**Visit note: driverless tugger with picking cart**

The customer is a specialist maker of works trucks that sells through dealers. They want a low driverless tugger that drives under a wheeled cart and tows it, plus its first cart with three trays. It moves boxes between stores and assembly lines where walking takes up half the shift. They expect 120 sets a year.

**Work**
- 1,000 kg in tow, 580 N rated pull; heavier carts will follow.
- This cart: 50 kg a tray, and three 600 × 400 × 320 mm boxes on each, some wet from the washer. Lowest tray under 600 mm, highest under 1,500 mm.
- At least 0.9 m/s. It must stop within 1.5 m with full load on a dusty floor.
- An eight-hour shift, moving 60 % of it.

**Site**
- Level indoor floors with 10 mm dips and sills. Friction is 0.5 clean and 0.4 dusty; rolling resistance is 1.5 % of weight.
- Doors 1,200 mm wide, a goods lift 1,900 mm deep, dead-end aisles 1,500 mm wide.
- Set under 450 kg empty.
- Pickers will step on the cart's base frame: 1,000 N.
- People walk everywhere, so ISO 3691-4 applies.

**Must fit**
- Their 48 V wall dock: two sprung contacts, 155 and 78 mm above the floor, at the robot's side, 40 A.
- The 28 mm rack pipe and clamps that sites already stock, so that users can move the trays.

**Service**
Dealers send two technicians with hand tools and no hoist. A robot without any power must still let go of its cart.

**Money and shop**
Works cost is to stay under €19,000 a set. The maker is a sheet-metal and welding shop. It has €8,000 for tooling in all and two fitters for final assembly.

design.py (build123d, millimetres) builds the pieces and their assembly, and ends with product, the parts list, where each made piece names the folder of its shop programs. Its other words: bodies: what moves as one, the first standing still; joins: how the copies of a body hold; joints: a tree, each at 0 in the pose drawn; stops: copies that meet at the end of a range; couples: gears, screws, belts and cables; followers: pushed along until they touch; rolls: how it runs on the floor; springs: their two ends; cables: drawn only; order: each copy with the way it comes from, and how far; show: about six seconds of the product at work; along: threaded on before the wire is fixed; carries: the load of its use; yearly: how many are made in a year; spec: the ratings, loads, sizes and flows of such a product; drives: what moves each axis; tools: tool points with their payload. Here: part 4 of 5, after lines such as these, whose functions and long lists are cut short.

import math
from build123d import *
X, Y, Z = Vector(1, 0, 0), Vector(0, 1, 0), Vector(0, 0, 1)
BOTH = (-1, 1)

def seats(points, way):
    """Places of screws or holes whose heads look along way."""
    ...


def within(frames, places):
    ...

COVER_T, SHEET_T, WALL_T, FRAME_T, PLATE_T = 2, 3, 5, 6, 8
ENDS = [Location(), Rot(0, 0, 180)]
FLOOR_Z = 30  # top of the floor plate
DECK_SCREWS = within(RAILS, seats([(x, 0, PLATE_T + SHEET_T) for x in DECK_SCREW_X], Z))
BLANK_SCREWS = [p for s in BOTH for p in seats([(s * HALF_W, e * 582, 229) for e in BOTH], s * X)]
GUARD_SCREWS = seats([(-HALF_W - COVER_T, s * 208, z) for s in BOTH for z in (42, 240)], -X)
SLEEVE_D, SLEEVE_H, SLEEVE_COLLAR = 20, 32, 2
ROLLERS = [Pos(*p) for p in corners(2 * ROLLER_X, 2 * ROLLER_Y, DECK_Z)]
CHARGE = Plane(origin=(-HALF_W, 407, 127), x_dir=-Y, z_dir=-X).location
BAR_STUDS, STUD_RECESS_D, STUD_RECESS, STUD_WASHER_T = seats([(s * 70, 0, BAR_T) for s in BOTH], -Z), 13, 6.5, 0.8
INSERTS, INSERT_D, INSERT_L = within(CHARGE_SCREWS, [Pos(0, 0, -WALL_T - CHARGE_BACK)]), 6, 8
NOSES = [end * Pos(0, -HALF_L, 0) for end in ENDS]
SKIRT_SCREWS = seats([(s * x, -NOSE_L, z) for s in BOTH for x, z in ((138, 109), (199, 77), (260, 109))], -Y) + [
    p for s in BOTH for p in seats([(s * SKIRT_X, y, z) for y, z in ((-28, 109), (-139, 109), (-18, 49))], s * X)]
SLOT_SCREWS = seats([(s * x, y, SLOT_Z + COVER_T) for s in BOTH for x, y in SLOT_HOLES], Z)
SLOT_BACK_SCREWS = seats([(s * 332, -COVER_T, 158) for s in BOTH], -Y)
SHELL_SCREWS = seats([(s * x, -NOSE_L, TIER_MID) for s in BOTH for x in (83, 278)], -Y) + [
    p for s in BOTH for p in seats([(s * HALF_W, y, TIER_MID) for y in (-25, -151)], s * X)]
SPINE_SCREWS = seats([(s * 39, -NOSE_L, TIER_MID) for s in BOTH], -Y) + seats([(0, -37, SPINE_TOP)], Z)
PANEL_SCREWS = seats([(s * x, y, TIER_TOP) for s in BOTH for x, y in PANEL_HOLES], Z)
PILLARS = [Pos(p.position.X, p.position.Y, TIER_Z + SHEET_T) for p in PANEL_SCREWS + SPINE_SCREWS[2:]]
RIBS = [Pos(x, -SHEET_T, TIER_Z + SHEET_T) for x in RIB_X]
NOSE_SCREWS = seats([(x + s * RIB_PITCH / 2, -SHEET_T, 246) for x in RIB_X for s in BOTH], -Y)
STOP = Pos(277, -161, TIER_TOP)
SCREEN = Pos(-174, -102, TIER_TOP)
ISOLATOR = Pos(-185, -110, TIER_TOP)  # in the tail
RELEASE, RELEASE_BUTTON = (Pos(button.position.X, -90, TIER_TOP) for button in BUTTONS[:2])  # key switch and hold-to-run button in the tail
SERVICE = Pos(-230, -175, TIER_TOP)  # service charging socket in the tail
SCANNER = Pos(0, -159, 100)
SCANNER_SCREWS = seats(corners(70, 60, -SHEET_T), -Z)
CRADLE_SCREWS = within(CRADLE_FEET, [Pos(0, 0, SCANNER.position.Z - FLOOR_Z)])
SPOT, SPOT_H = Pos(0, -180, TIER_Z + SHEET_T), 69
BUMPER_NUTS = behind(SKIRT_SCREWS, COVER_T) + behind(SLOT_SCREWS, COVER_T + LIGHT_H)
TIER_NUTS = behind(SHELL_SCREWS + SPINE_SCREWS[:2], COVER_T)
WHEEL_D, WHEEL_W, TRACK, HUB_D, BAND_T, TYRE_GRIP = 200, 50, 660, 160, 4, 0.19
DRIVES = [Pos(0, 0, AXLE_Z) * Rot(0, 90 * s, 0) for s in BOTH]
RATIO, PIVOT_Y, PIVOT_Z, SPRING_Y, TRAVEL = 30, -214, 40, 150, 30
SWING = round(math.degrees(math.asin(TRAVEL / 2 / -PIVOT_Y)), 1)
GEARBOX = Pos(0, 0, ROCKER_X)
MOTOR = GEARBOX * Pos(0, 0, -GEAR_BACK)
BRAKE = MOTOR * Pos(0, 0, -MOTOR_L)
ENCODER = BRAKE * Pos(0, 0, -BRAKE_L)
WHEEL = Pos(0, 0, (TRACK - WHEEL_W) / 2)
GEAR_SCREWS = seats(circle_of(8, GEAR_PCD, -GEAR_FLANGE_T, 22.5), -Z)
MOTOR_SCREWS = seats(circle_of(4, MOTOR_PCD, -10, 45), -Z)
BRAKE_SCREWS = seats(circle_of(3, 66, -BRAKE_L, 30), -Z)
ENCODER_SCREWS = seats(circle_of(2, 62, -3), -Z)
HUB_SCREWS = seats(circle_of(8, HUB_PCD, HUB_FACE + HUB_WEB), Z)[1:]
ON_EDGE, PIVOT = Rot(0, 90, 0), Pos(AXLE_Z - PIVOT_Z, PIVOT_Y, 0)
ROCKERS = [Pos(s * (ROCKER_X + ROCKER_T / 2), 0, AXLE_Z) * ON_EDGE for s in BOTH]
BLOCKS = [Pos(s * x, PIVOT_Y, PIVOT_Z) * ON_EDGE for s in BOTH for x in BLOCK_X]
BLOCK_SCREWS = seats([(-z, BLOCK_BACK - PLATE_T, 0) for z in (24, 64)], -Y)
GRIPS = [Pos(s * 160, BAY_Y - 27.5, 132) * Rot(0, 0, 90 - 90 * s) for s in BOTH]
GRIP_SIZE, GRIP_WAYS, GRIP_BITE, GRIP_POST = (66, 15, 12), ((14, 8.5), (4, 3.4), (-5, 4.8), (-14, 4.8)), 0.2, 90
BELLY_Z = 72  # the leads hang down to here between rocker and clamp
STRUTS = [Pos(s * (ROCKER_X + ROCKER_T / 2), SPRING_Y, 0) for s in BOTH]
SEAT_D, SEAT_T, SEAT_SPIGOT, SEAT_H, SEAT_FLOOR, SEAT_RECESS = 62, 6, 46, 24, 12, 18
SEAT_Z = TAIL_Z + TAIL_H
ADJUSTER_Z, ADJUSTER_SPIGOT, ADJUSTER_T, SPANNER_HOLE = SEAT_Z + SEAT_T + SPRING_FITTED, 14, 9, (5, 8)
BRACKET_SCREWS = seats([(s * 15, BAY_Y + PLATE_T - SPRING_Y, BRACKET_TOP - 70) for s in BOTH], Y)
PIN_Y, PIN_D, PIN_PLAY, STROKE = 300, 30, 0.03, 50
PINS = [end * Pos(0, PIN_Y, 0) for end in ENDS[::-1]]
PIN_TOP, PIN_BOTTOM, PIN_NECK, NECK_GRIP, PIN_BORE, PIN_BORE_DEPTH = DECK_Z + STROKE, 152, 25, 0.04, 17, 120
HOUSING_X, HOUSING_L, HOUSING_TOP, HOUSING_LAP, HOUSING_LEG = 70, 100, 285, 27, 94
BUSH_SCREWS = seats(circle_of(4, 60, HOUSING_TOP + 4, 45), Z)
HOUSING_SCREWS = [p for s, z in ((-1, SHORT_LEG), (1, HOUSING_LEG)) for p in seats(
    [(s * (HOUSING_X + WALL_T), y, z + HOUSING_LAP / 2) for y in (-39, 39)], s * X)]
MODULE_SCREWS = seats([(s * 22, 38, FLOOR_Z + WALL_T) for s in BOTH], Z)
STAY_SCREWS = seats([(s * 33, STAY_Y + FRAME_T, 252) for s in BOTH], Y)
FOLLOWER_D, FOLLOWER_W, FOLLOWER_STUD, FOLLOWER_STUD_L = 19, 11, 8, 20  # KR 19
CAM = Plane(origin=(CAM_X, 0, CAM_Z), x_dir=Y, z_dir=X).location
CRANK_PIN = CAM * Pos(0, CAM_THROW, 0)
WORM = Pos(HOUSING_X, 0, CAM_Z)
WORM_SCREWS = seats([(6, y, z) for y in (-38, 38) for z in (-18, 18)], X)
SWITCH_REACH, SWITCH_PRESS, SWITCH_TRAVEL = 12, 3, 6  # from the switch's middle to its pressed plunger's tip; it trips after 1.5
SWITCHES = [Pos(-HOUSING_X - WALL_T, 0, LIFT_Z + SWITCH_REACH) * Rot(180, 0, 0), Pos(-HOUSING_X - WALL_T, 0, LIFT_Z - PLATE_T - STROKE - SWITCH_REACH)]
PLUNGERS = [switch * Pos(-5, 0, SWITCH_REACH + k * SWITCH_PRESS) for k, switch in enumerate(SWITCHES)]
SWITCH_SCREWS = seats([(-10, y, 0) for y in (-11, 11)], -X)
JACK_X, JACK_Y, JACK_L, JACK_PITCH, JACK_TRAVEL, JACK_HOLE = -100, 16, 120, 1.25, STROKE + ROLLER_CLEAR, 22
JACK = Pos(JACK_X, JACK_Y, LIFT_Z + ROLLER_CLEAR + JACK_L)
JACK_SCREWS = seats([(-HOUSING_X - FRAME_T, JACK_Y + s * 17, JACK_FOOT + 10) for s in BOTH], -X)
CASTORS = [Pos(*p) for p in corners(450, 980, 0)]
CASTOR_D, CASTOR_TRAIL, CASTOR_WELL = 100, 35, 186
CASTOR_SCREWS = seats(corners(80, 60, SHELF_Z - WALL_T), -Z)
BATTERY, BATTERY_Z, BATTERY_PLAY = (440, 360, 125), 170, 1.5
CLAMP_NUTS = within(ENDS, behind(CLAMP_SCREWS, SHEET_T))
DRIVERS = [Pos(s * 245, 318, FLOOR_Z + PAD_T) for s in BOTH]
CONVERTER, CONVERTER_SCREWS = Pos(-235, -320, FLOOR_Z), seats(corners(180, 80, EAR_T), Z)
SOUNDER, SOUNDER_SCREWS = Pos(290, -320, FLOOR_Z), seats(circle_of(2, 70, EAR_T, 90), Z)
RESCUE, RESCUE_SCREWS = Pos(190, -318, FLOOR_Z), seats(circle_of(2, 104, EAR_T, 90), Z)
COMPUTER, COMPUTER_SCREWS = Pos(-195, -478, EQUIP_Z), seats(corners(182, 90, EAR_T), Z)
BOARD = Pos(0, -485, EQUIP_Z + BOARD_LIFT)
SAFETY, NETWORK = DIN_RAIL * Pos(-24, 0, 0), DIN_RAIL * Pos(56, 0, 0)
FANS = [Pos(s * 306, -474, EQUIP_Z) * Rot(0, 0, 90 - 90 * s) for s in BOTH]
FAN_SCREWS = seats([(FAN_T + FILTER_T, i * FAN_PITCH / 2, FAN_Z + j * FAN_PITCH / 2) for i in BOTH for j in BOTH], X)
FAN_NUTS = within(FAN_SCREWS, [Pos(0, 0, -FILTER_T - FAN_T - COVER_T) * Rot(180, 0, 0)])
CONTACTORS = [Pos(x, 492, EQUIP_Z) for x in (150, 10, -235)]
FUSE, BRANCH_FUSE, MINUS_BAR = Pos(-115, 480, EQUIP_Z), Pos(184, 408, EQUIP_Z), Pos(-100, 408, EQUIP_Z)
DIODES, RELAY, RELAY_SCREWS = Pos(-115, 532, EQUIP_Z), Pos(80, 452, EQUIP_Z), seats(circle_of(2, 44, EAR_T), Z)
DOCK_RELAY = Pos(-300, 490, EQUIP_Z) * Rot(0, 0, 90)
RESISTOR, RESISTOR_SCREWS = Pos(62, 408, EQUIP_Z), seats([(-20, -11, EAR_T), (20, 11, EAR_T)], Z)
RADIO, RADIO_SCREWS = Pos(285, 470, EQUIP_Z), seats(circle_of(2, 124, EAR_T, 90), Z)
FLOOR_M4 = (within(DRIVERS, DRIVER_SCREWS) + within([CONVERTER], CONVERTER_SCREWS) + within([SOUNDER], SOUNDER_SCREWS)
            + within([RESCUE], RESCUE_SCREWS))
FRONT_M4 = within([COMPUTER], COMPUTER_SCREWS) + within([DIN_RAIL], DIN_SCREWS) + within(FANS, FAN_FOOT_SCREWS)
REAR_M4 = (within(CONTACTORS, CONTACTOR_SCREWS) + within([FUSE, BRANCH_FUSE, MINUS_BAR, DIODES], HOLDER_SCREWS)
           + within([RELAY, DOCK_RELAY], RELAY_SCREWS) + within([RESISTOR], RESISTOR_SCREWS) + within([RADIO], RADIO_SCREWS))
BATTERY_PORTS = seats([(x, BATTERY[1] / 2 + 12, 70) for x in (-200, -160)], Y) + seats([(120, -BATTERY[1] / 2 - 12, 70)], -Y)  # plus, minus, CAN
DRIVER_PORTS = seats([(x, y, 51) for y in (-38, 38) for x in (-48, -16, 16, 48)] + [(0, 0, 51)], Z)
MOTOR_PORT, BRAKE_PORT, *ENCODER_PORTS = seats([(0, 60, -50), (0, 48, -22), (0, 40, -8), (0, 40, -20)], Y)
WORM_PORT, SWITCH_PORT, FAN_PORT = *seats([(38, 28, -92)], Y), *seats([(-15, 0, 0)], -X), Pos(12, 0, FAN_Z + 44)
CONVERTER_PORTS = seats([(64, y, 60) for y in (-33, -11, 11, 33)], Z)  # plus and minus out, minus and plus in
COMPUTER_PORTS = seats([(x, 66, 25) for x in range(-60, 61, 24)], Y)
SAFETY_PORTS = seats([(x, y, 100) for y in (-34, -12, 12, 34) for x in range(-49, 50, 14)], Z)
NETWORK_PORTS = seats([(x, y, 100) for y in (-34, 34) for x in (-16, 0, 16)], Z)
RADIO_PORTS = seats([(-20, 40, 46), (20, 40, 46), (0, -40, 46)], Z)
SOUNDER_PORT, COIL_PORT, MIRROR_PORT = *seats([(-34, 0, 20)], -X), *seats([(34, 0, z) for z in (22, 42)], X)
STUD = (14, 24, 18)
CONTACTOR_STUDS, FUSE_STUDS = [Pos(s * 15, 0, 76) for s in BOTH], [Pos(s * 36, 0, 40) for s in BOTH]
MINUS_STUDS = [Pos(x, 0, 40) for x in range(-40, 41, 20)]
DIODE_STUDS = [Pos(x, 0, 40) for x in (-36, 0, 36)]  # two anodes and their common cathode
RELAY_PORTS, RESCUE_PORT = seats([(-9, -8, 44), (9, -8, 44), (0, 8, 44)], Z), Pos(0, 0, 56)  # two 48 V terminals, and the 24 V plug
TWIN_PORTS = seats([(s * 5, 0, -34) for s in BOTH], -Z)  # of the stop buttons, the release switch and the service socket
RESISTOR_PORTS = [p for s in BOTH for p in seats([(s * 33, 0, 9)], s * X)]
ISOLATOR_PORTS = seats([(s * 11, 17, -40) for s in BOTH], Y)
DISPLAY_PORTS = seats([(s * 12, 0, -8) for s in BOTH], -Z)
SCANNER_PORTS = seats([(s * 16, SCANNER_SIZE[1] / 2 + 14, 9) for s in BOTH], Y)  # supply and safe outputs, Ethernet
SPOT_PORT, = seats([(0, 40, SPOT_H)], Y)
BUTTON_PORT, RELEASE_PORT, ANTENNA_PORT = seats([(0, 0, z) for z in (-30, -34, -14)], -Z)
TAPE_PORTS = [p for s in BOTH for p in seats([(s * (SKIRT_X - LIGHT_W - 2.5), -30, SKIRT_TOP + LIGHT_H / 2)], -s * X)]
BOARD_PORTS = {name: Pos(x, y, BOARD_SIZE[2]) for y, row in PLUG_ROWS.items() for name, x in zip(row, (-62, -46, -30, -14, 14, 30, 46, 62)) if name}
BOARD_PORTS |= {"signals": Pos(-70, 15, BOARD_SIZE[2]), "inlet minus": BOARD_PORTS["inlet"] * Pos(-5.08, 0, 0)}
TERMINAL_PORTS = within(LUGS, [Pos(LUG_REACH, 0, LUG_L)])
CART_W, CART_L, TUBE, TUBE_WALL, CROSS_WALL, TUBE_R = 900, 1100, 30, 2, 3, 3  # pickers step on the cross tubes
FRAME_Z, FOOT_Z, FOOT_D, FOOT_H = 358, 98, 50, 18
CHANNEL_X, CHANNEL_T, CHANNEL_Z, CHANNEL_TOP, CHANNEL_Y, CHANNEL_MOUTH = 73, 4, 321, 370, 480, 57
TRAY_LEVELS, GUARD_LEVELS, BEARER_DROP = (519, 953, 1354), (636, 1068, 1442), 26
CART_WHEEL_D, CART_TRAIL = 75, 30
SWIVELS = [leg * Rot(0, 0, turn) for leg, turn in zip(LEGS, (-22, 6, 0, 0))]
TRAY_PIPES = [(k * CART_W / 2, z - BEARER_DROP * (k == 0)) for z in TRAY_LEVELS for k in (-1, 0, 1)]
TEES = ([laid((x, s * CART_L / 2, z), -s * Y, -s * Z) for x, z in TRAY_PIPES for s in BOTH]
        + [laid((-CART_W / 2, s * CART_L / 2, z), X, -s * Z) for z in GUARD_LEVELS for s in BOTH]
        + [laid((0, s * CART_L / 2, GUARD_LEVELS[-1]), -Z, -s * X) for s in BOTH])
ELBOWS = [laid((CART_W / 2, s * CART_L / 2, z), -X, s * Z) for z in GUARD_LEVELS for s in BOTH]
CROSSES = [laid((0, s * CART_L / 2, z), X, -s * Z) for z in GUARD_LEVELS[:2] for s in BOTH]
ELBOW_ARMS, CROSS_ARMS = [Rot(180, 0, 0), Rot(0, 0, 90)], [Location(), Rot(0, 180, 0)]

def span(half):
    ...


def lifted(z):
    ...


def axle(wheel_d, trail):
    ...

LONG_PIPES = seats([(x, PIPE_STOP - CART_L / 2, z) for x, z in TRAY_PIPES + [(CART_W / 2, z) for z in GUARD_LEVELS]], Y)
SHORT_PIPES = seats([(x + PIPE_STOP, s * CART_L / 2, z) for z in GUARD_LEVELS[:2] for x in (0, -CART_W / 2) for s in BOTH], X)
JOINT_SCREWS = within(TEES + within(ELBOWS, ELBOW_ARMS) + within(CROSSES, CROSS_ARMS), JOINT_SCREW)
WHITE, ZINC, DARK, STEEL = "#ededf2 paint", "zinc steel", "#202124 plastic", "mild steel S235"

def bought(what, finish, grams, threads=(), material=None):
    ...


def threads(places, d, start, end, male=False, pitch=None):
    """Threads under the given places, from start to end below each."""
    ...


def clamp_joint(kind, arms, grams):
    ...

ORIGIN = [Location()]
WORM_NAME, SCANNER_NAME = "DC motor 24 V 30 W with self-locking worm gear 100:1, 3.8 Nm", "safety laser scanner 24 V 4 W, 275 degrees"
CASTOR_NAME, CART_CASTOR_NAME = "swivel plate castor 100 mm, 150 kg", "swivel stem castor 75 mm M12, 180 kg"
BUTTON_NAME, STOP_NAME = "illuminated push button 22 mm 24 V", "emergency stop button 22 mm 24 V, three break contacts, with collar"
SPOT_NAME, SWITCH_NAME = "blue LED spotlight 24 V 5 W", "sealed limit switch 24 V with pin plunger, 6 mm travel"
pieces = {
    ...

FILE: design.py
    "Servo driver": bought("servo driver 48 V, 25 A rated, 60 A peak, 24 V logic supply, CAN, safe stop 1, safe torque off, brake output with override",
                           "#2f3136 paint", 900, material="aluminium"),
    "Thermal pad": bought("thermal pad 170x106x1", "#7fa7c9 plastic", 45),
    "Converter": bought("DC-DC converter 48 V to 24 V, 350 W, fused input, undervoltage cut-off", "aluminium", 1100, material="aluminium"),
    "Sounder": bought("sounder 24 V 1 W", DARK, 90),
    "Navigation computer": bought("navigation computer 24 V 35 W with inertial sensor and CAN, finned case", "#4a4d54 paint", 1900, material="aluminium"),
    "Mounting rail": bought("top-hat rail IEC 60715 35x7.5, 180 long", ZINC, 60, material="steel"),
    "Safety controller": bought("safety controller 24 V 6 W with I/O and relay modules, rail clip", "#f0c419 plastic", 720),
    "Ethernet switch": bought("Ethernet switch 24 V 4 W, five ports, PoE, rail clip", "#5c6068 plastic", 350),
    "Wireless client": bought("wireless client, PoE 5 W", "#c9cbd0 paint", 400, material="aluminium"),
    "Antenna": bought("puck antenna 2.4 and 5 GHz", DARK, 45, threads(ORIGIN, 12, 0, 14, male=True, pitch=1)),
    "Fan": bought("fan 80x80x25, 24 V 2 W, with finger guard and filter", DARK, 100),
    "Contactor": bought("DC contactor 150 A with two mirror contacts, coil 24 V 2 W", DARK, 430),
    "Precharge relay": bought("DC relay 60 V 10 A with guided contacts, coil 24 V 1 W", DARK, 45),
    "Voltage relay": bought("DC voltage relay 20 to 80 V, self-powered, set to 45 V, with an isolated gold contact for 24 V", DARK, 60),
    "Charging diode": bought("double Schottky diode module 100 V 2 x 100 A, insulated base", DARK, 170),
    "Release switch": bought("key switch 22 mm 24 V 10 A, three make contacts", DARK, 70, threads(ORIGIN, 22, 0, 18, male=True, pitch=1)),
    "Release button": bought("guarded push button 22 mm 24 V 6 A, momentary, one make contact", DARK, 35, threads(ORIGIN, 22, 0, 18, male=True, pitch=1)),
    "Service socket": bought("charging socket 22 mm, two poles, 60 V 20 A, with cap", DARK, 35, threads(ORIGIN, 22, 0, 18, male=True, pitch=1)),
    "Main fuse": bought("fuse holder with 60 A 70 V slow fuse", "#a3231c plastic", 160),
    "Converter fuse": bought("fuse holder with 15 A 70 V fuse", "#a3231c plastic", 140),
    "Minus bar": bought("busbar 150 A with five studs", DARK, 190),
    "Precharge resistor": bought("resistor 47 ohm 50 W, aluminium clad", "brass", 35, material="aluminium"),
    "Battery isolator": bought("battery isolator switch 48 V 200 A", "#b3211b plastic", 200, threads(ORIGIN, 52, 0, 20, male=True, pitch=2)),
    "Scanner": bought(SCANNER_NAME, "#e9b90f paint", 540, threads(SCANNER_SCREWS, 5, SHEET_T, SHEET_T + 10), "aluminium"),
    "Scanner hood": bought(SCANNER_NAME, "#09090b plastic", 120),
    "Scanner display": bought(SCANNER_NAME, "#17171a plastic", 10),
    "Scanner lamp": bought(SCANNER_NAME, "#e0524c plastic", 0.2),
    "Spotlight": bought(SPOT_NAME, "#0b1470 paint", 220, material="aluminium"),
    "Spotlight lens": bought(SPOT_NAME, "#45c8ff plastic", 20),
    "LED tape": bought("LED tape 24 V 4 W, green, self-adhesive", "#e9fff0 plastic", 12),
    "Touch screen": bought("touch screen module 5.7 inch, 24 V 5 W", "#7d6c3c plastic", 280),
    "Push button": bought(BUTTON_NAME, "stainless steel", 35, threads(ORIGIN, 22, 0, 18, male=True, pitch=1), "stainless steel"),
    "Blue lens": bought(BUTTON_NAME, "#5577c0 plastic", 2),
    "Green lens": bought(BUTTON_NAME, "#6f8566 plastic", 2),
    "Red lens": bought(BUTTON_NAME, "#e0302c plastic", 2),
    "Stop button": bought(STOP_NAME, "#ecc71c plastic", 60, threads(ORIGIN, 22, 0, 18, male=True, pitch=1)),
    "Stop button ring": bought(STOP_NAME, "#f4f4f6 plastic", 15),
    "Stop button head": bought(STOP_NAME, "#cc2127 plastic", 12),

    "Cart castor stem": bought(CART_CASTOR_NAME, ZINC, 130, threads([lifted(FOOT_Z)], 12, 0, -15, male=True), "steel"),
    "Cart castor fork": bought(CART_CASTOR_NAME, ZINC, 380, material="steel"),
    "Cart castor core": bought(CART_CASTOR_NAME, "#8d9096 plastic", 90),
    "Cart castor tread": bought(CART_CASTOR_NAME, "#5e2522 plastic", 65),
    "Tee joint": clamp_joint("tee", ORIGIN, 110),
    "Corner joint": clamp_joint("corner", ELBOW_ARMS, 180),
    "Cross joint": clamp_joint("cross", CROSS_ARMS, 180),
    "Pipe cap": bought("ribbed end plug for 28 mm pipe", "#141416 plastic", 4, material="TPU"),
}


# ================================================================ Bodies, joints and joins

def run(name, count, k=0):
    """The names of the k-th run of count copies."""
    return [f"{name}-{k * count + i + 1}" for i in range(count)]


def nth(k, *names):
    return [f"{name}-{k + 1}" for name in names]


def spot(place, x=0, y=0, z=0):
    return [round(v, 3) for v in (place * Pos(x, y, z)).position]


def hinge(name, on, at, axis, **more):
    return {"name": name, "type": "hinge", "on": on, "moves": name, "at": at, "axis": list(axis), **more}


SIDES, FORE_AFT = ("left", "right"), ("front", "rear")
CORNERS = [f"{end} {hand}" for hand in SIDES for end in FORE_AFT]
CART_PIECES = {"Cross tube": 2, "Side tube": 2, "Cart leg": 4, "Cart foot": 4, "End gusset": 4, "Side gusset": 4, "Pipe socket": 6, "Channel": 1,
               "Coupling flag": 2, "Pin pocket": 2, "Pocket liner": 2, "Cart castor stem": 4, "Corner upright": 4, "Middle upright": 2, "Socket screw": 6, "Pipe cap": 4,
               "Long pipe": len(LONG_PIPES), "Short pipe": len(SHORT_PIPES), "Top pipe": 2, "Tee joint": len(TEES), "Corner joint": len(ELBOWS),
               "Cross joint": len(CROSSES), "Joint screw": len(JOINT_SCREWS), "Tray": 3}
PINS_DOWN = {f"{end} cam": 180 for end in FORE_AFT}

bodies = {"chassis": ["Floor plate-1"], "cart": [copy for name, count in CART_PIECES.items() for copy in run(name, count)]}
# With both pins down the robot drives out from under the cart, its rollers along the channel.
# The cart stands on its own castors and is tied to the robot by the pins alone
joints = [{"name": "cart", "type": "slide", "on": "chassis", "moves": "cart", "at": [0, 0, CHANNEL_Z], "axis": [0, 1, 0], "range": [-1450, 1450],
           "after": PINS_DOWN, "comes_out": True, "lifts_off": True}]
joins, couples, drives, followers, stops, springs, wheels = [], [], [], [], [], [], []

for k, hand in enumerate(SIDES):
    rocker, wheel, rotor = f"{hand} rocker", f"{hand} wheel", f"{hand} rotor"
    bodies[rocker] = [*nth(k, "Rocker", "Pivot shaft", "Gearbox case", "Motor stator", "Brake", "Encoder", "Spring seat", "Seat screw"),
                      *run("Gearbox screw", 8, k), *run("Motor screw", 4, k), *run("Brake screw", 3, k), *run("Encoder screw", 2, k)]
    bodies[wheel] = nth(k, "Wheel hub", "Tyre band", "Tyre", "Gearbox output", "Hub dowel") + run("Hub screw", len(HUB_SCREWS), k)
    bodies[rotor] = nth(k, "Motor rotor", "Gearbox input", "Coupling screw", "Brake disc", "Encoder disc")
    joints += [hinge(rocker, "chassis", spot(ROCKERS[k] * PIVOT), X, range=[-SWING, SWING]),
               hinge(wheel, rocker, spot(DRIVES[k], z=TRACK / 2), X), hinge(rotor, rocker, spot(DRIVES[k] * MOTOR), X)]
    couples.append({"follows": rotor, "drive": wheel, "ratio": RATIO, "between": nth(k, "Gearbox input", "Gearbox output"), "unit": True})
    drives.append({"joint": wheel, "by": nth(k, "Motor stator", "Motor rotor"), "rated": 64, "peak": 160, "speed": 600, "brake": True})
    stops += [{"joint": rocker, "at": SWING, "between": nth(k, "Spring seat", "Bump stop")}, {"joint": rocker, "at": -SWING, "between": nth(k, "Rocker", "Droop bolt")}]
    springs.append({"copy": f"Wheel spring-{k + 1}", "from": [rocker, spot(STRUTS[k], z=SEAT_Z + SEAT_T)], "to": ["chassis", spot(STRUTS[k], z=ADJUSTER_Z)]})
    wheels.append([wheel, f"Tyre-{k + 1}"])
    joins += [[*nth(k, "Pivot shaft", "Rocker"), "press"], [*nth(k, "Tyre band", "Wheel hub"), "press"], [*nth(k, "Hub dowel", "Gearbox output"), "press"],
              [f"Dowel-{k + 1}", f"Pivot block-{2 * k + 1}", "press"], *([*nth(i, "Pivot bush", "Pivot block"), "press"] for i in (2 * k, 2 * k + 1))]

for k, end in enumerate(FORE_AFT):
    cam, pin, roller, jack = f"{end} cam", f"{end} pin", f"{end} track roller", f"{end} jack"
    bodies[cam] = nth(k, "Cam", "Cam set screw", "Gearmotor shaft", "Track roller stud", "Track roller nut")
    bodies[roller] = nth(k, "Track roller")
    bodies[pin] = nth(k, "Tow pin", "Lift plate", "Pin buffer", "Circlip")
    bodies[jack] = nth(k, "Jack screw", "Jack nut")
    joints += [hinge(cam, "chassis", spot(PINS[k] * CAM), X * BOTH[k], range=[0, 180]), hinge(roller, cam, spot(PINS[k] * CRANK_PIN, z=-FOLLOWER_W / 2), X),
               {"name": pin, "type": "slide", "on": "chassis", "moves": pin, "at": spot(PINS[k], z=HOUSING_TOP), "axis": [0, 0, 1], "range": [-STROKE, 0]},
               {"name": jack, "type": "screw", "on": "chassis", "moves": jack, "at": spot(PINS[k] * JACK), "axis": [0, 0, -1], "pitch": JACK_PITCH,
                "range": [0, round(360 * JACK_TRAVEL / JACK_PITCH)]}]
    drives.append({"joint": cam, "by": nth(k, "Pin gearmotor", "Gearmotor shaft"), "rated": 3.8, "peak": 7, "speed": 180})  # the cam asks 3.5
    followers.append({"joint": pin, "between": nth(k, "Lift plate", "Track roller", "Jack screw"), "toward": 1})
    stops.append({"joint": pin, "at": 0, "between": nth(k, "Pin buffer", "Pin guide")})
    springs.append({"copy": f"Pin spring-{k + 1}", "from": ["chassis", spot(PINS[k], z=FLOOR_Z + WALL_T)], "to": [pin, spot(PINS[k], z=PIN_BOTTOM + PIN_BORE_DEPTH)]})
    joins += [[*nth(k, "Circlip", "Tow pin"), "snap"], [*nth(k, "Lift plate", "Tow pin"), "press"], [*nth(k, "Pin buffer", "Tow pin"), "press"],
              [*nth(k, "Pocket liner", "Pin pocket"), "press"], [*nth(k, "Battery cushion", "Battery clamp"), "glue"]]
    for name, places, sheet in (("Bumper nut", BUMPER_NUTS, "Bumper box"), ("Nose tray nut", TIER_NUTS, "Nose tray"), ("Spacer stud", PILLARS, "Nose tray"),
                                ("Bar stud", BAR_STUDS, "Charging bar"), ("Fan nut", FAN_NUTS, "Fan bracket")):
        joins += [[copy, f"{sheet}-{k + 1}", "press"] for copy in run(name, len(places), k)]
    for i, (state, toward) in enumerate((("up", -1), ("down", 1))):
        switch, plunger = f"{end} pin {state} switch", f"Switch plunger-{2 * k + i + 1}"
        bodies[switch] = [plunger]
        joints.append({"name": switch, "type": "slide", "on": "chassis", "moves": switch, "at": spot(PINS[k] * PLUNGERS[i]), "axis": [0, 0, 1],
                       "range": [-SWITCH_TRAVEL, 0] if i else [-SWITCH_PRESS, SWITCH_TRAVEL - SWITCH_PRESS]})
        followers.append({"joint": switch, "between": [plunger, f"Lift plate-{k + 1}"], "toward": toward})

for k, corner in enumerate(CORNERS):
    for kind, on, at, tread in (("Castor", "chassis", CASTORS[k], axle(CASTOR_D, CASTOR_TRAIL)), ("Cart castor", "cart", SWIVELS[k], axle(CART_WHEEL_D, CART_TRAIL))):
        swivel, wheel = f"{corner} {kind.lower()} swivel", f"{corner} {kind.lower()} wheel"
        bodies[swivel], bodies[wheel] = nth(k, f"{kind} fork"), nth(k, f"{kind} core", f"{kind} tread")
        joints += [hinge(swivel, on, spot(at, z=FOOT_Z), Z), hinge(wheel, swivel, spot(at * tread), Plane(at).x_dir)]
        wheels.append([wheel, f"{kind} tread-{k + 1}"])
    bodies[f"{corner} roller"] = nth(k, "Guide roller")
    joints.append(hinge(f"{corner} roller", "chassis", spot(ROLLERS[k], z=SLEEVE_H / 2), Z))
    joins += [[*nth(k, "LED tape", "Light strip"), "glue"], [*nth(k, "Pipe cap", "Corner upright"), "press"]]

# All welds are MAG fillets, stitched on the thin sheet.
WALLS = ["Left wall-1", "Right wall-1"]
welds = [(wall, "Floor plate-1") for wall in WALLS]
for k, shelf in enumerate(("Front shelf-1", "Rear shelf-1")):
    end_wall, bulkhead, bumper = nth(k, "End wall", "Bulkhead", "Bumper box")
    welds += [(plate, other) for plate in (end_wall, bulkhead) for other in ("Floor plate-1", *WALLS)]
    welds += [(shelf, other) for other in (end_wall, *WALLS)] + [(bumper, end_wall), (bumper, "Floor plate-1"), (f"Roller bar-{k + 1}", "Deck-1")]
    welds += zip(run("Deck rail", 2, k), (bulkhead, end_wall))
    welds += [(house, other) for house in run("Wheelhouse", 2, k) for other in ("Floor plate-1", shelf, end_wall)]
    welds += [(rib, f"Nose tray-{k + 1}") for rib in run("Nose rib", len(RIBS), k)] + [(f"Coupling flag-{k + 1}", "Channel-1")]
    welds += [("Channel-1", f"Cross tube-{k + 1}"), (f"Pipe socket-{k + 5}", f"Cross tube-{k + 1}"), (f"Pin pocket-{k + 1}", "Channel-1")]
for k in range(4):
    cross, along = f"Cross tube-{k % 2 + 1}", f"Side tube-{k // 2 + 1}"
    leg, foot, end_gusset, side_gusset, socket = nth(k, "Cart leg", "Cart foot", "End gusset", "Side gusset", "Pipe socket")
    welds += [(cross, along), (leg, cross), (leg, along), (foot, leg), (end_gusset, leg), (end_gusset, cross),
              (side_gusset, leg), (side_gusset, along), (socket, cross), (socket, along)]
joins += [[a, b, "weld"] for a, b in welds]
joins += [[module, "Mounting rail-1", "snap"] for module in ("Safety controller-1", "Ethernet switch-1")]
joins += [[nut, "Battery tray-1", "press"] for nut in run("Battery tray nut", len(CLAMP_NUTS))] + [["Screen gasket-1", "Screen bezel-1", "glue"]]

joins += [[insert, "Charging block-1", "press"] for insert in run("Block insert", len(INSERTS))]  # pressed in hot, their knurls undrawn

POST_ROWS = [run("Corner upright", 2), run("Middle upright", 2), run("Corner upright", 2, 1)]  # left, middle, right
RAIL_TEES = len(TRAY_PIPES)
for i in range(len(TRAY_PIPES)):
    for tee, post in zip(run("Tee joint", 2, i), POST_ROWS[i % 3]):
        joins += [[tee, post, "clamp"], [tee, f"Long pipe-{i + 1}", "clamp"], [f"Tray-{i // 3 + 1}", tee, "rests"]]
for i in range(3):
    for e in range(2):
        tee, elbow = run("Tee joint", 2, RAIL_TEES + i)[e], run("Corner joint", 2, i)[e]
        middle = run("Cross joint", 2, i)[e] if i < 2 else run("Tee joint", 2, RAIL_TEES + 3)[e]
        right, left = (run("Short pipe", 2, 2 * i + j)[e] if i < 2 else f"Top pipe-{e + 1}" for j in range(2))
        held = {(tee, POST_ROWS[0][e]), (tee, left), (middle, POST_ROWS[1][e]), (middle, left), (middle, right),
                (elbow, POST_ROWS[2][e]), (elbow, right), (elbow, f"Long pipe-{RAIL_TEES + i + 1}")}
        joins += [[*pair, "clamp"] for pair in sorted(held)]


# ================================================================ Order of assembly

def put(names, way=None, travel=40):
    step = {"put": [names] if isinstance(names, str) else list(names)}
    return step if way is None else step | {"from": [round(v, 3) for v in way], "travel": travel}


def put_by(names, *moves):
    return put(names) | {"path": [list(move) for move in moves]}


def group(name, *steps):
    return {"group": name, "steps": list(steps)}


def drive_in(names, places, *approach):
    """One step for each direction that these screws come from; approach is the rest of their way, outward."""
    ways = {}
    for name, place in zip(names, places):
        ways.setdefault(tuple(round(v) for v in Plane(place).z_dir), []).append(name)
    return [put_by(some, Vector(way) * 45, *approach) if approach else put(some, way, 50) for way, some in ways.items()]


def screws(name, k, frame, places, *approach):
    return drive_in(run(name, len(places), k), within([frame], places), *approach)


def chassis_steps():
    steps = [put("Floor plate-1"), put(run("End wall", 2) + run("Bulkhead", 2), Z), put(run("Wheelhouse", 4), Z, 270),
             put(["Front shelf-1", "Rear shelf-1"], Z, 170), put(WALLS[0], -X), put(WALLS[1], X), put(run("Deck rail", 4), Z)]
    for k, end in enumerate(FORE_AFT):
        steps += [group(f"{end} bumper", put(f"Bumper box-{k + 1}"), *screws("Bumper nut", k, NOSES[k], BUMPER_NUTS)), put(f"@{end} bumper", Z, 280)]
    steps += [put(run("Bulkhead grommet", 4) + run("Drive grommet", 2), Y), put(run("Skirt grommet", 2), Y), put(run("Round grommet", 4), Z)]
    bars = [step for k in range(2) for step in (group(f"bar {k + 1}", put(f"Charging bar-{k + 1}"), put(run("Bar stud", 2, k), -X)), put(f"@bar {k + 1}", -X))]
    steps += [group("charging block", put("Charging block-1"), put(run("Block insert", 4), X), *bars, put(run("Bar washer", 4), X), put(run("Bar nut", 4), X),
                    put("Insulating plate-1", X), put(run("Terminal screw", 2), -X, 50),
                    *(put(run(name, 2), X) for name in ("Terminal sleeve", "Terminal lug", "Terminal washer", "Conical washer", "Lug nut"))),
              put("@charging block", -X), put(run("Charging block screw", 2, 1), X, 50), put_by("Charging block screw-1", X * 60, Z * -90),
              put("Charging block screw-2", X, 50),
              *screws("Blanking screw", 0, Location(), BLANK_SCREWS)]
    for k in range(4):
        steps += [put(nth(k, "Castor plate", "Castor fork", "Castor core", "Castor tread"), -Z, 120), *screws("Castor screw", k, CASTORS[k], CASTOR_SCREWS)]
    return steps


def drive_steps(k):
    out, at, name = X * BOTH[k], DRIVES[k], SIDES[k]
    steps = [put(f"Rocker-{k + 1}"), put(f"Pivot shaft-{k + 1}", -out, 60)]
    for i, way, dowel in ((2 * k, -out, [put(f"Dowel-{k + 1}", -Y)]), (2 * k + 1, out, [])):
        steps += [group(f"pivot block {i + 1}", put(f"Pivot block-{i + 1}"), put(f"Pivot bush-{i + 1}", -way), *dowel), put(f"@pivot block {i + 1}", way)]
    steps += [put(nth(k, "Gearbox case", "Gearbox input", "Gearbox output"), -out, 90), *screws("Gearbox screw", k, at * GEARBOX, GEAR_SCREWS),
              put(nth(k, "Motor stator", "Motor rotor"), -out, 50), *screws("Motor screw", k, at * MOTOR, MOTOR_SCREWS), put(f"Coupling screw-{k + 1}", Y),
              put(nth(k, "Brake", "Brake disc"), -out, 70), *screws("Brake screw", k, at * BRAKE, BRAKE_SCREWS),
              put(nth(k, "Encoder", "Encoder disc"), -out), *screws("Encoder screw", k, at * ENCODER, ENCODER_SCREWS),
              put(f"Spring seat-{k + 1}", Z), put(f"Seat screw-{k + 1}", Z, 50)]
    lock, top = run("Adjuster nut", 2, k)
    strut = [put(f"Bump stop-{k + 1}"), put(f"Spring adjuster-{k + 1}", Z, 100), put(lock, Z, 80), put(f"Spring bracket-{k + 1}", Z), put(top, Z)]
    wheel = [put(f"Wheel hub-{k + 1}"), put(nth(k, "Tyre band", "Tyre"), -out, 60)]
    return [group(f"{name} droop stop", put(f"Droop bolt-{k + 1}"), put(f"Droop nut-{k + 1}", -Z)), put(f"@{name} droop stop", Z),
            group(f"{name} drive", *steps), put_by(f"@{name} drive", Y * 36, Z * 290),
            *drive_in(run("Pivot block screw", 4, k), within(BLOCKS[2 * k:2 * k + 2], BLOCK_SCREWS)),
            put(f"Hub dowel-{k + 1}", out), group(f"{name} wheel", *wheel), put(f"@{name} wheel", out, 60),
            *screws("Hub screw", k, at * WHEEL, HUB_SCREWS), put(f"Wheel spring-{k + 1}", Z, 190),
            group(f"{name} strut", *strut), put_by(f"@{name} strut", Z * 140), *screws("Bracket screw", k, STRUTS[k], BRACKET_SCREWS),
            *(put_by(names, Z * 45, Y * -30, Z * 240) for names in (run("Cable clamp spacer", 2, k), *run("Cable clamp", 2, k), run("Cable clamp screw", 2, k)))]


def pin_steps(k):
    at, name, right = PINS[k], FORE_AFT[k], X * BOTH[k]
    lower = [put(f"Lower pin housing-{k + 1}"), put(f"Guide rod-{k + 1}", Z), put(f"Rod screw-{k + 1}", -Z), put(f"Pin spring-{k + 1}", Z, 190)]
    cam = [put(f"Cam-{k + 1}"), put(nth(k, "Track roller stud", "Track roller"), -right), put(f"Track roller nut-{k + 1}", right)]
    jack = [put(f"Jack bracket-{k + 1}"), put(f"Jack screw-{k + 1}", Z, 80), put(f"Jack nut-{k + 1}", -Z, 70)]
    (inner, outer), (under, over) = run("Home sensor nut", 2, k), run("Cart sensor nut", 2, k)
    steps = [put(f"Upper pin housing-{k + 1}"), put(nth(k, "Pin gearmotor", "Gearmotor shaft"), right), *screws("Gearmotor screw", k, at * WORM, WORM_SCREWS),
             group(f"{name} home sensor", put(f"Home sensor-{k + 1}"), put(outer, right)), put(f"@{name} home sensor", right), put(inner, -right),
             group(f"{name} cart sensor", put(f"Cart sensor-{k + 1}"), put(over, Z)), put(f"@{name} cart sensor", Z, 60), put(under, -Z, 50),
             group(f"{name} cam", *cam), put(f"@{name} cam", -right, 25), put(f"Cam set screw-{k + 1}", Y * BOTH[k], 20),
             put([f"Pin guide-{k + 1}", *run("Guide bush", 2, k)], Z, 130), *screws("Bush screw", k, at, BUSH_SCREWS), put(f"Tow pin-{k + 1}", Z, 150),
             put(f"Pin buffer-{k + 1}", -Z), put(f"Lift plate-{k + 1}", -Z, 120), put(f"Circlip-{k + 1}", -Z),
             group(f"{name} pin base", *lower), put(f"@{name} pin base", -Z, 230), *screws("Housing screw", k, at, HOUSING_SCREWS),
             *(put(nth(i, "Limit switch", "Switch plunger"), -right) for i in (2 * k, 2 * k + 1)),
             *screws("Switch screw", k, at, within(SWITCHES, SWITCH_SCREWS)), put(f"Wiper ring-{k + 1}", Z, 70),
             group(f"{name} jack", *jack), put(f"@{name} jack", -right), *screws("Jack bracket screw", k, at, JACK_SCREWS)]
    return [group(f"{name} pin", *steps), put_by(f"@{name} pin", Y * 14 * BOTH[k], Z * 290),
            *screws("Stay screw", k, at, STAY_SCREWS, Y * 80 * BOTH[k], Z * 80), *screws("Module screw", k, at, MODULE_SCREWS)]


def electric_steps():
    steps, clamps = [put(run("Thermal pad", 2), Z), put([*run("Servo driver", 2), "Converter-1", "Sounder-1", "Rescue battery-1"], Z, 280)], []
    for k in range(2):
        steps += [group(f"{SIDES[k]} fan", put(f"Fan bracket-{k + 1}"), *screws("Fan nut", k, FANS[k], FAN_NUTS), put(f"Fan-{k + 1}", X * BOTH[k]),
                        *screws("Fan screw", k, FANS[k], FAN_SCREWS)),
                  put(f"@{SIDES[k]} fan", Z, 170)]
        clamps += [group(f"battery clamp {k + 1}", put(f"Battery clamp-{k + 1}"), put(f"Battery cushion-{k + 1}", -Z)), put(f"@battery clamp {k + 1}", Z, 150)]
    m4, posts = FLOOR_M4 + FRONT_M4 + REAR_M4, run("Post screw", 8)
    return steps + [put(["Navigation computer-1", "Mounting rail-1", *run("Contactor", 3), "Main fuse-1", "Converter fuse-1", "Minus bar-1",
                         "Charging diode-1", "Precharge relay-1", "Voltage relay-1", "Precharge resistor-1", "Wireless client-1"], Z, 170),
                    *drive_in(run("Equipment screw", len(m4)), m4), put(["Safety controller-1", "Ethernet switch-1"], Z, 170),
                    put(run("Board spacer", 6), Z), put("Distribution board-1", Z, 160), put(run("Board screw", 6), Z),
                    put(run("Battery post", 4), Z), put(posts[::2], -Z),
                    group("battery tray", put("Battery tray-1"), put(run("Battery tray nut", len(CLAMP_NUTS)), -Z)), put("@battery tray", Z, 150),
                    put(posts[1::2], Z), put("Battery-1", Z, 150), *clamps, put(run("Clamp screw", 6), Z)]


def nose_steps(k):
    at, name, ahead = NOSES[k], FORE_AFT[k], Y * BOTH[k]
    stop = [put(nth(k, "Stop button", "Stop button ring", "Stop button head"), Z), put(f"Control nut-{k + 4}", -Z)]
    if k == 0:
        left = [put("Screen panel-1"), put("Touch screen-1", Z),
                group("bezel", put("Screen bezel-1"), put("Screen gasket-1", -Z)), put("@bezel", Z), put(run("Bezel screw", 4), -Z)]
        buttons = [put([f"Push button-{i + 1}", f"{colour} lens-1"], Z) for i, colour in enumerate(("Blue", "Green", "Red"))]
        other = [put("Button panel-1"), *buttons, put(run("Control nut", 3), -Z), *stop]
    else:
        left = [put("Isolator panel-1"), put(["Battery isolator-1", "Service socket-1", *run("Antenna", 2)], Z, 60),
                put(["Isolator nut-1", "Control nut-7", *run("Antenna nut", 2)], -Z, 60)]
        other = [put("Stop panel-1"), *stop, put(["Release switch-1", "Release button-1"], Z), put(["Control nut-6", "Control nut-8"], -Z)]
    steps = []
    for post, nut in zip(run("Cradle spacer", 3, k), run("Cradle nut", 3, k)):
        steps += [group(post, put(post), put(nut, -Z)), put(f"@{post}", Z)]
    steps += [group(f"{name} scanner", put(f"Scanner cradle-{k + 1}"), put(nth(k, "Scanner", "Scanner hood", "Scanner display", "Scanner lamp"), Z),
                    *screws("Scanner screw", k, at * SCANNER, SCANNER_SCREWS)),
              put(f"@{name} scanner", ahead, 130), *screws("Cradle screw", k, at, CRADLE_SCREWS),
              put(run("Light strip", 2, k), Z), put(run("LED tape", 2, k), Z), put(nth(k, "Left slot plate", "Right slot plate"), Z, 60),
              *screws("Slot plate screw", k, at, SLOT_SCREWS), *screws("Slot back screw", k, at, SLOT_BACK_SCREWS),
              group(f"{name} nose tray", put(f"Nose tray-{k + 1}"), *screws("Nose tray nut", k, at, TIER_NUTS),
                    put(run("Spacer stud", len(PILLARS), k), -Z), put(run("Nose rib", len(RIBS), k), Z)),
              put(f"@{name} nose tray", Z, 120), *screws("Nose tray screw", k, at, NOSE_SCREWS),
              put(run("Nose grommet", 2, k), ahead), put(run("Panel spacer", len(PILLARS), k), Z), put(f"Spine spacer-{k + 1}", Z),
              put(nth(k, "Spotlight", "Spotlight lens"), Z, 110), put(run("Spotlight screw", 2, k), Z),
              put(run("Nose shell", 2, k), Z, 90), *screws("Shell screw", k, at, SHELL_SCREWS), put(f"Spine-{k + 1}", Z, 120), *screws("Spine screw", k, at, SPINE_SCREWS)]
    for hand, panel in zip(SIDES, (left, other)):
        steps += [group(f"{name} {hand} panel", *panel), put(f"@{name} {hand} panel", Z, 70)]
    return [*steps, *screws("Panel screw", k, at, PANEL_SCREWS), put(f"Skirt-{k + 1}", ahead, 240), *screws("Skirt screw", k, at, SKIRT_SCREWS)]


def cover_steps():
    deck = [put("Deck-1"), put(run("Roller bar", 2), -Z), *(put(run(name, 4), Z, 50) for name in ("Roller sleeve", "Guide roller", "Roller washer", "Roller screw"))]
    steps = [group("deck", *deck), put("@deck", Z, 100), put(run("Deck screw", len(DECK_SCREWS)), Z), put(run("Jack plug", 2), Z)]
    for k in range(2):
        steps += [put(f"Wheel cover-{k + 1}", X * BOTH[k]), *screws("Cover screw", k, ENDS[k], GUARD_SCREWS)]
    return steps


def cart_steps():
    def joint_screws(names, *approach):
        return drive_in(names, [JOINT_SCREWS[int(name.rpartition("-")[2]) - 1] for name in names], *approach)

    steps = [put("Cross tube-1"), put(run("Side tube", 2), Y), put("Cross tube-2", Y), put("Channel-1", -Z, 60), put(run("Cart leg", 4), -Z),
             put(run("End gusset", 4) + run("Side gusset", 4), -Z, 260), put(run("Cart foot", 4), -Z), put(run("Pipe socket", 6), Z),
             put(run("Pin pocket", 2) + run("Coupling flag", 2), -Z, 60), put(run("Pocket liner", 2), -Z, 60),
             *(put(nth(k, "Cart castor stem", "Cart castor fork", "Cart castor core", "Cart castor tread"), -Z) for k in range(4)),
             put(run("Corner upright", 4) + run("Middle upright", 2), Z, 60), put(run("Socket screw", 6), -Y)]
    for tier in range(3):
        for i in range(3 * tier, 3 * tier + 3):
            tees = run("Tee joint", 2, i)
            steps += [group(f"bearer {i + 1}", put(f"Long pipe-{i + 1}"), put(tees[0], -Y, 50), put(tees[1], Y, 50)),
                      put(f"@bearer {i + 1}", Z, 1500 - TRAY_PIPES[i][1])]
        steps += [*joint_screws(run("Joint screw", 6, tier)), put(f"Tray-{tier + 1}", Z, 1500 - TRAY_LEVELS[tier])]
        elbows = run("Corner joint", 2, tier)
        rail = [put(f"Long pipe-{RAIL_TEES + tier + 1}"), put(elbows[0], -Y, 50), put(elbows[1], Y, 50)]
        bolts = run("Joint screw", 2, RAIL_TEES + tier) + run("Joint screw", len(JOINT_SCREWS))[len(TEES):][4 * tier:4 * tier + 4]
        if tier < 2:
            rail += [put(run("Short pipe", 2, 2 * tier), -X, 50), put(run("Cross joint", 2, tier), -X, 50), put(run("Short pipe", 2, 2 * tier + 1), -X, 50)]
            bolts += run("Joint screw", len(JOINT_SCREWS))[len(TEES) + 2 * len(ELBOWS):][4 * tier:4 * tier + 4]
        else:
            rail += [put(run("Top pipe", 2), -X, 50), put(run("Tee joint", 2, RAIL_TEES + 3), -X, CART_W / 2)]
            bolts += run("Joint screw", 2, RAIL_TEES + 3)
        steps += [group(f"guard rail {tier + 1}", *rail, put(run("Tee joint", 2, RAIL_TEES + tier), -X, 50)),
                  put(f"@guard rail {tier + 1}", Z, 1540 - GUARD_LEVELS[tier]), *joint_screws(bolts, Z * (1540 - GUARD_LEVELS[tier]))]
    return [group("cart", *steps, put(run("Pipe cap", 4), Z)), put("@cart", Z, 380)]


order = [*chassis_steps(), *drive_steps(0), *drive_steps(1), *pin_steps(0), *pin_steps(1), *electric_steps(),
         *nose_steps(0), *nose_steps(1), *cover_steps(), *cart_steps()]


# ================================================================ Cables

BEND = 3.2  # least radius, in diameters
RED, DULL, GREY_PUR, GREEN_PUR, YELLOW_PUR, ORANGE_PUR = "#c0281e rubber", "black rubber", "#7b7e84 rubber", "#3f9b4a rubber", "#e2c21c rubber", "#ee7a1c rubber"
MAIN_PLUS, MAIN_MINUS, FEED_PLUS, FEED_MINUS = (10, RED), (10, DULL), (7, RED), (7, DULL)  # 25 and 10 mm2
THIN_PLUS, THIN_MINUS, MOTOR_LEAD = (3.6, RED), (3.6, DULL), (8.5, ORANGE_PUR)  # 2.5 mm2: single cores, and four in a sheath
PAIR, SMALL_PAIR, SIGNAL, SAFE, DATA, COAX = (4.8, DULL), (3.4, DULL), (4.8, GREY_PUR), (4.8, YELLOW_PUR), (4.8, GREEN_PUR), (2.8, DULL)
SENSOR, SENSE, SENSE_MINUS = (3.4, GREY_PUR), (2.8, RED), (2.8, DULL)  # three or four thin cores; one, fused at its lug; its return
RESCUE_LEAD = (6.4, DULL)  # three or four cores of 1 mm2


def lug(stud, way):
    """The face of a stud terminal from which a ring lug leads off that way."""
    shift = Vector(way.X * STUD[0], way.Y * STUD[1], (way.Z - 1) * STUD[2]) / 2
    return seats([stud.position + shift], way)[0]


def stations(body, points):
    return [[body, [round(v, 2) for v in point], [round(v, 4) for v in way]] for point, way in points]


def lead(kind, start, end, *moves):
    """A cable from socket to socket. A move runs along an axis to a value, or, bare, into line with the end."""
    # The fixed runs are bundled and tied to the chassis; ties and the plugs' shells are left undrawn
    (d, finish), turns = kind, [start.position]
    for move in moves:
        axis, value = move if isinstance(move, tuple) else (move, end.position.dot(move))
        turns.append(turns[-1] + axis * (value - turns[-1].dot(axis)))
    ways = [(b - a).normalized() for a, b in zip(turns, [*turns[1:], end.position])]
    points = [(start.position, ways[0])]
    for turn, before, after in zip(turns[1:], ways, ways[1:]):
        points += [(turn - before * BEND * d, before), (turn + after * BEND * d, after)]
    points.append((end.position, ways[-1]))
    points = points[:1] + [b for a, b in zip(points, points[1:]) if (b[0] - a[0]).length > 0.1]
    return {"d": d, "finish": finish, "through": stations("chassis", points)}


def drive_lead(kind, k, socket, way, end, *moves):
    """From a socket on the rocker in a hanging loop to that way of its clamp, and on as a lead."""
    before, after = ((GRIPS[k] * Pos(GRIP_WAYS[way][0], 0, 0)).position + Y * y for y in span(GRIP_SIZE[1] / 2))
    start = (DRIVES[k] * socket).position
    belly = start + (before - start) * 0.42
    belly = Vector(start.X + (belly.X - start.X) * 0.6, belly.Y, BELLY_Z)
    down, up = (((a + b) / 2, (b - a) * 2 * (b - a).Y / (b - a).dot(b - a) - Y) for a, b in ((start, belly), (belly, before)))  # where two arcs meet
    cable = lead(kind, Location(after), end, *moves)
    return cable | {"through": stations(f"{SIDES[k]} rocker", [(start, Y), down, (belly, Y)]) + stations("chassis", [up, (before, Y)]) + cable["through"]}


battery, converter, computer = within([lifted(BATTERY_Z)], BATTERY_PORTS), within([CONVERTER], CONVERTER_PORTS), within([COMPUTER], COMPUTER_PORTS)
safety, network, radio = within([SAFETY], SAFETY_PORTS), within([NETWORK], NETWORK_PORTS), within([RADIO], RADIO_PORTS)
fuse, minus, resistor = within([FUSE], FUSE_STUDS), within([MINUS_BAR], MINUS_STUDS), within([RESISTOR], RESISTOR_PORTS)
isolator, screen, charger = within([NOSES[1] * ISOLATOR], ISOLATOR_PORTS), within([NOSES[0] * SCREEN], DISPLAY_PORTS), within([CHARGE], TERMINAL_PORTS)
branch, diode = within([BRANCH_FUSE], FUSE_STUDS), within([DIODES], DIODE_STUDS)
k4, k5 = (within([relay], RELAY_PORTS) for relay in (RELAY, DOCK_RELAY))
release, service, rear_stop = (within([NOSES[1] * unit], TWIN_PORTS) for unit in (RELEASE, SERVICE, STOP))
front_stop = within([NOSES[0] * STOP], TWIN_PORTS)
k1, k2, k3 = (within([contactor], CONTACTOR_STUDS) for contactor in CONTACTORS)
driver, scanner = [within([place], DRIVER_PORTS) for place in DRIVERS], [within([nose * SCANNER], SCANNER_PORTS) for nose in NOSES]
tape, pin_switch = within(NOSES, TAPE_PORTS), within(within(PINS, SWITCHES), [SWITCH_PORT])
plug = {name: BOARD * port for name, port in BOARD_PORTS.items()}

# Rails
#   48 V bus: battery 80 Ah, 60 A fuse, isolator, contactors K1 and K2 in series; 41 A rated, 95 A for 3 s. Relay K4 precharges round K2 through 47 ohm
#     and opens again. K1 to K4 report back by their mirror contacts.
#   48 V charge: side bars, 40 A, through K3 and a diode, so that they are dead even if K3 welds. The dock's 55 to 59 V pull in the voltage relay K5;
#     only its isolated contact goes to the controller, which then closes K3.
#     Service socket, 15 A, through the other diode: it wakes a flat battery without any control.
#   24 V: converter behind the isolator and a 15 A fuse, 14.6 A, which cuts out before the battery does; board with 10 A fuse and a fuse to each branch, 8.6 A drawn.
#   24 V vital: safety controller and pin motors, through diodes from the converter or the rescue battery (2.5 Ah, 10 A fuse in a holder):
#     4.0 A with free pins, and 7.0 A with both bound, for the 2 s that the controller allows. The brakes' override, 0.9 A, has a self-resetting fuse of its own.
# Loads, each with the cable below that names it
#   Wheel motors (18 A, 45 A peak), brakes (0.46 A) and encoders: ports 1, 0 and 2 of their servo driver (60 A peak). Each encoder's second output goes to the controller.
#   Drivers: 48 V on ports 4 and 5, CAN on 6 and 7; port 3 brings safe stop, safe torque off and 24 V for logic and brake; port 8 overrides the brake.
#   Safety controller: scanners, encoders, stop buttons (two channels), start, reset and halt buttons, release switch, brake override, K5, pin switches,
#     home and cart sensors in; drivers, K1 to K4, the pin loop and the board's signals (24 V, 10 mA a contact) out.
#   A scanner slows it in its warning field. A scanner or stop button stops it on a watched ramp of 1 m/s2 (stop category 1); torque off and the brakes follow
#     at standstill, or at once if the ramp is missed. A stop button then drops K1 and K2, and opens the pin loop, two relay contacts in the pin motors' supply.
#     The protective fields reach 1.2 m at full speed, response time and allowances included, for a stop at 0.7 m/s2: what the tyres pass with 1,000 kg at a
#     friction of 0.4 in a dip of 10. Astern the ramp is 0.7 m/s2, and the drivers hold the pull to 750 N, which keeps the front castors down.
#   With its pins down it creeps under a cart until both flags are seen, stops, and turns the cams home: the pins rise on their rollers into the funnels.
#     It tows only with both pins up and both flags seen.
#   To free a dead robot, the key wakes the controller from the rescue battery; it stops and bars the drives, and lowers the pins only at standstill, on a button.
#     The brakes lift only through five contacts in series: key, release button held down, both stop buttons, and a mirror contact of K1, which drops at standstill.
#     With motor, bridge or controller dead, the jack screws wind the pins down.
#   Board: pin motors (1.7 A) on a DRV8871 each (3.2 A); tapes, spotlights and sounder on a MOSFET each; fans, screen, computer, controller and switch.
cables = [
    # 48 V: battery, fuse, isolator, both contactors, drivers, and back over the minus bar
    lead(MAIN_PLUS, battery[0], lug(fuse[0], -X), Y, Z),
    lead(MAIN_PLUS, lug(fuse[1], Z), isolator[1], Z, (X, 104), (Y, 588), X),
    lead(MAIN_PLUS, isolator[0], lug(k1[1], Z), (Y, 580), (X, 268), (Z, 156), X, (Z, 248), Y),
    lead(MAIN_PLUS, lug(k1[0], -X), lug(k2[1], X)),
    lead(MAIN_MINUS, battery[1], lug(minus[3], Z), Y, X),
    lead(FEED_PLUS, lug(k2[0], -Y), driver[0][4], (Y, 432), (Z, 144), X, Y),
    lead(FEED_PLUS, lug(k2[0], -X), driver[1][4], (X, -36), Y, (Z, 156), X),
    lead(FEED_MINUS, lug(minus[2], -Y), driver[0][5], Y, X),
    lead(FEED_MINUS, lug(minus[4], -Y), driver[1][5], (Y, 364), (X, 136), (Y, 308), X, Y),
    lead(THIN_PLUS, lug(k1[0], -Y), k4[1], Y, X),
    lead(THIN_PLUS, k4[0], resistor[1], (Z, 196), Y, (X, 108), Z),
    lead(THIN_PLUS, lug(k2[0], Z), resistor[0], (Z, 240), Y, Z),
    # Charging, and the converter
    lead(FEED_PLUS, charger[0], lug(k3[0], -Y), X, Z),
    lead(SENSE, lug(k3[0], Z), k5[1], (Z, 224), (Y, 472), X, Y),
    lead(SENSE_MINUS, k5[0], lug(minus[1], Z), (Z, 192), (Y, 460), X, Y),
    lead(FEED_PLUS, lug(k3[1], Y), lug(diode[0], Z), Y, X),
    lead(FEED_PLUS, lug(diode[2], X), lug(fuse[1], X), (X, -48), Y),
    lead(FEED_MINUS, charger[1], lug(minus[0], -Y), (X, -296), (Y, 372), X, Z),
    lead(THIN_PLUS, service[0], lug(diode[1], Z), (Z, 220), Y, X),
    lead(THIN_MINUS, service[1], lug(minus[0], Z), (Z, 220), (Y, 540), X, Y),
    lead(FEED_PLUS, lug(k1[1], -Y), lug(branch[1], Z), Y, X),
    lead(THIN_PLUS, lug(branch[0], Z), converter[3], (Z, 220), (Y, 356), (X, -228), Y, X),
    lead(THIN_MINUS, lug(minus[1], -Y), converter[2], (Y, 364), (X, -228), (Z, 204), Y, X),
    lead(THIN_PLUS, converter[0], plug["inlet"], (Z, 204), Y, X),
    lead(THIN_MINUS, converter[1], plug["inlet minus"], (Z, 192), (X, -96), (Y, -356), X, Y),
    # Drives
    drive_lead(MOTOR_LEAD, 0, MOTOR * MOTOR_PORT, 0, driver[0][1], Y, X),
    drive_lead(SMALL_PAIR, 0, BRAKE * BRAKE_PORT, 1, driver[0][0], (Y, 304), X, Y),
    drive_lead(SIGNAL, 0, ENCODER * ENCODER_PORTS[0], 2, driver[0][2], (Y, 312), X, (Z, 100), Y),
    drive_lead(SAFE, 0, ENCODER * ENCODER_PORTS[1], 3, safety[24], (Y, 252), (Z, 256), (X, -232), Y, X),
    drive_lead(MOTOR_LEAD, 1, MOTOR * MOTOR_PORT, 0, driver[1][1], Y, X),
    drive_lead(SMALL_PAIR, 1, BRAKE * BRAKE_PORT, 1, driver[1][0], (Y, 256), (Z, 108), Y, X),
    drive_lead(SIGNAL, 1, ENCODER * ENCODER_PORTS[0], 2, driver[1][2], (Y, 248), (Z, 164), Y, X),
    drive_lead(SAFE, 1, ENCODER * ENCODER_PORTS[1], 3, safety[31], (Y, 252), (Z, 204), (X, 232), (Y, -384), (X, 264), (Z, 260), Y, X),
    # 24 V from the board
    lead(PAIR, plug["computer"], computer[5], (Z, 196), (Y, -396), X, Z),
    lead(PAIR, plug["safety"], safety[0], (Z, 256), (X, 92), (Y, -548), X, Y),
    lead(SMALL_PAIR, plug["network"], network[0], (Z, 228), (Y, -540), X, (Z, 252), Y),
    lead(SMALL_PAIR, plug["screen"], screen[0], (Z, 240), (Y, -584), X, Y),
    lead(SMALL_PAIR, plug["left fan"], FANS[0] * FAN_PORT, (Z, 248), X, Y),
    lead(SMALL_PAIR, plug["right fan"], FANS[1] * FAN_PORT, (Z, 248), (Y, -452), X, Y),
    lead(SMALL_PAIR, plug["sounder"], SOUNDER * SOUNDER_PORT, (Z, 180), (Y, -368), Z, (X, 240), Y),
    lead(PAIR, plug["front pin"], PINS[0] * WORM * WORM_PORT, (Z, 176), (Y, -380), Z, X),
    lead(PAIR, plug["rear pin"], PINS[1] * WORM * WORM_PORT, (Z, 184), (Y, -400), (Z, 216), (X, 224), (Y, 344), X, Z),
    lead(SMALL_PAIR, plug["front spot"], NOSES[0] * SPOT * SPOT_PORT, (Z, 232), (Y, -584), (X, -120), (Y, -704), X, Z),
    lead(SMALL_PAIR, plug["rear spot"], NOSES[1] * SPOT * SPOT_PORT, (Z, 184), (Y, -380), (X, -36), (Z, 236), (X, -228), (Y, 700), X, Z),
    lead(SMALL_PAIR, plug["front left tape"], tape[0], (Z, 192), (Y, -380), (Z, 108), Y, (X, -264), Z),
    lead(SMALL_PAIR, plug["front right tape"], tape[1], (Z, 192), (Y, -380), (Z, 108), Y, (X, 264), Z),
    lead(SMALL_PAIR, plug["rear right tape"], tape[2], (Z, 200), (Y, -364), (X, 228), (Y, 224), (X, 80), (Z, 84), Y, (X, 264), Z),
    lead(SMALL_PAIR, plug["rear left tape"], tape[3], (Z, 184), (Y, -380), (X, -72), (Z, 228), (X, -228), (Y, 348), (X, -80), (Z, 108), Y, (X, -264), Z),
    # Rescue battery, release switch, and the chain of contacts to the brakes' override
    lead(RESCUE_LEAD, plug["rescue battery"], RESCUE * RESCUE_PORT, (Z, 204), (Y, -360), X, Y),
    lead(RESCUE_LEAD, plug["release switch"], release[0], (Z, 172), (Y, -580), (X, -236), (Z, 214), Y, X),
    lead(SMALL_PAIR, release[1], safety[17], (Z, 224), (Y, 600), (X, -232), (Y, -500), (X, 104), (Z, 250), X, Y),
    lead(SMALL_PAIR, plug["release button"], NOSES[1] * RELEASE_BUTTON * RELEASE_PORT, (Z, 224), (Y, -544), (X, -240), Y, X),
    lead(SMALL_PAIR, plug["rear stop"], rear_stop[0], (Z, 232), (Y, -492), (X, -232), (Y, 732), (Z, 208), X, Y),
    lead(SMALL_PAIR, plug["front stop"], front_stop[1], Z, (X, 116), Y, (Z, 212), X),
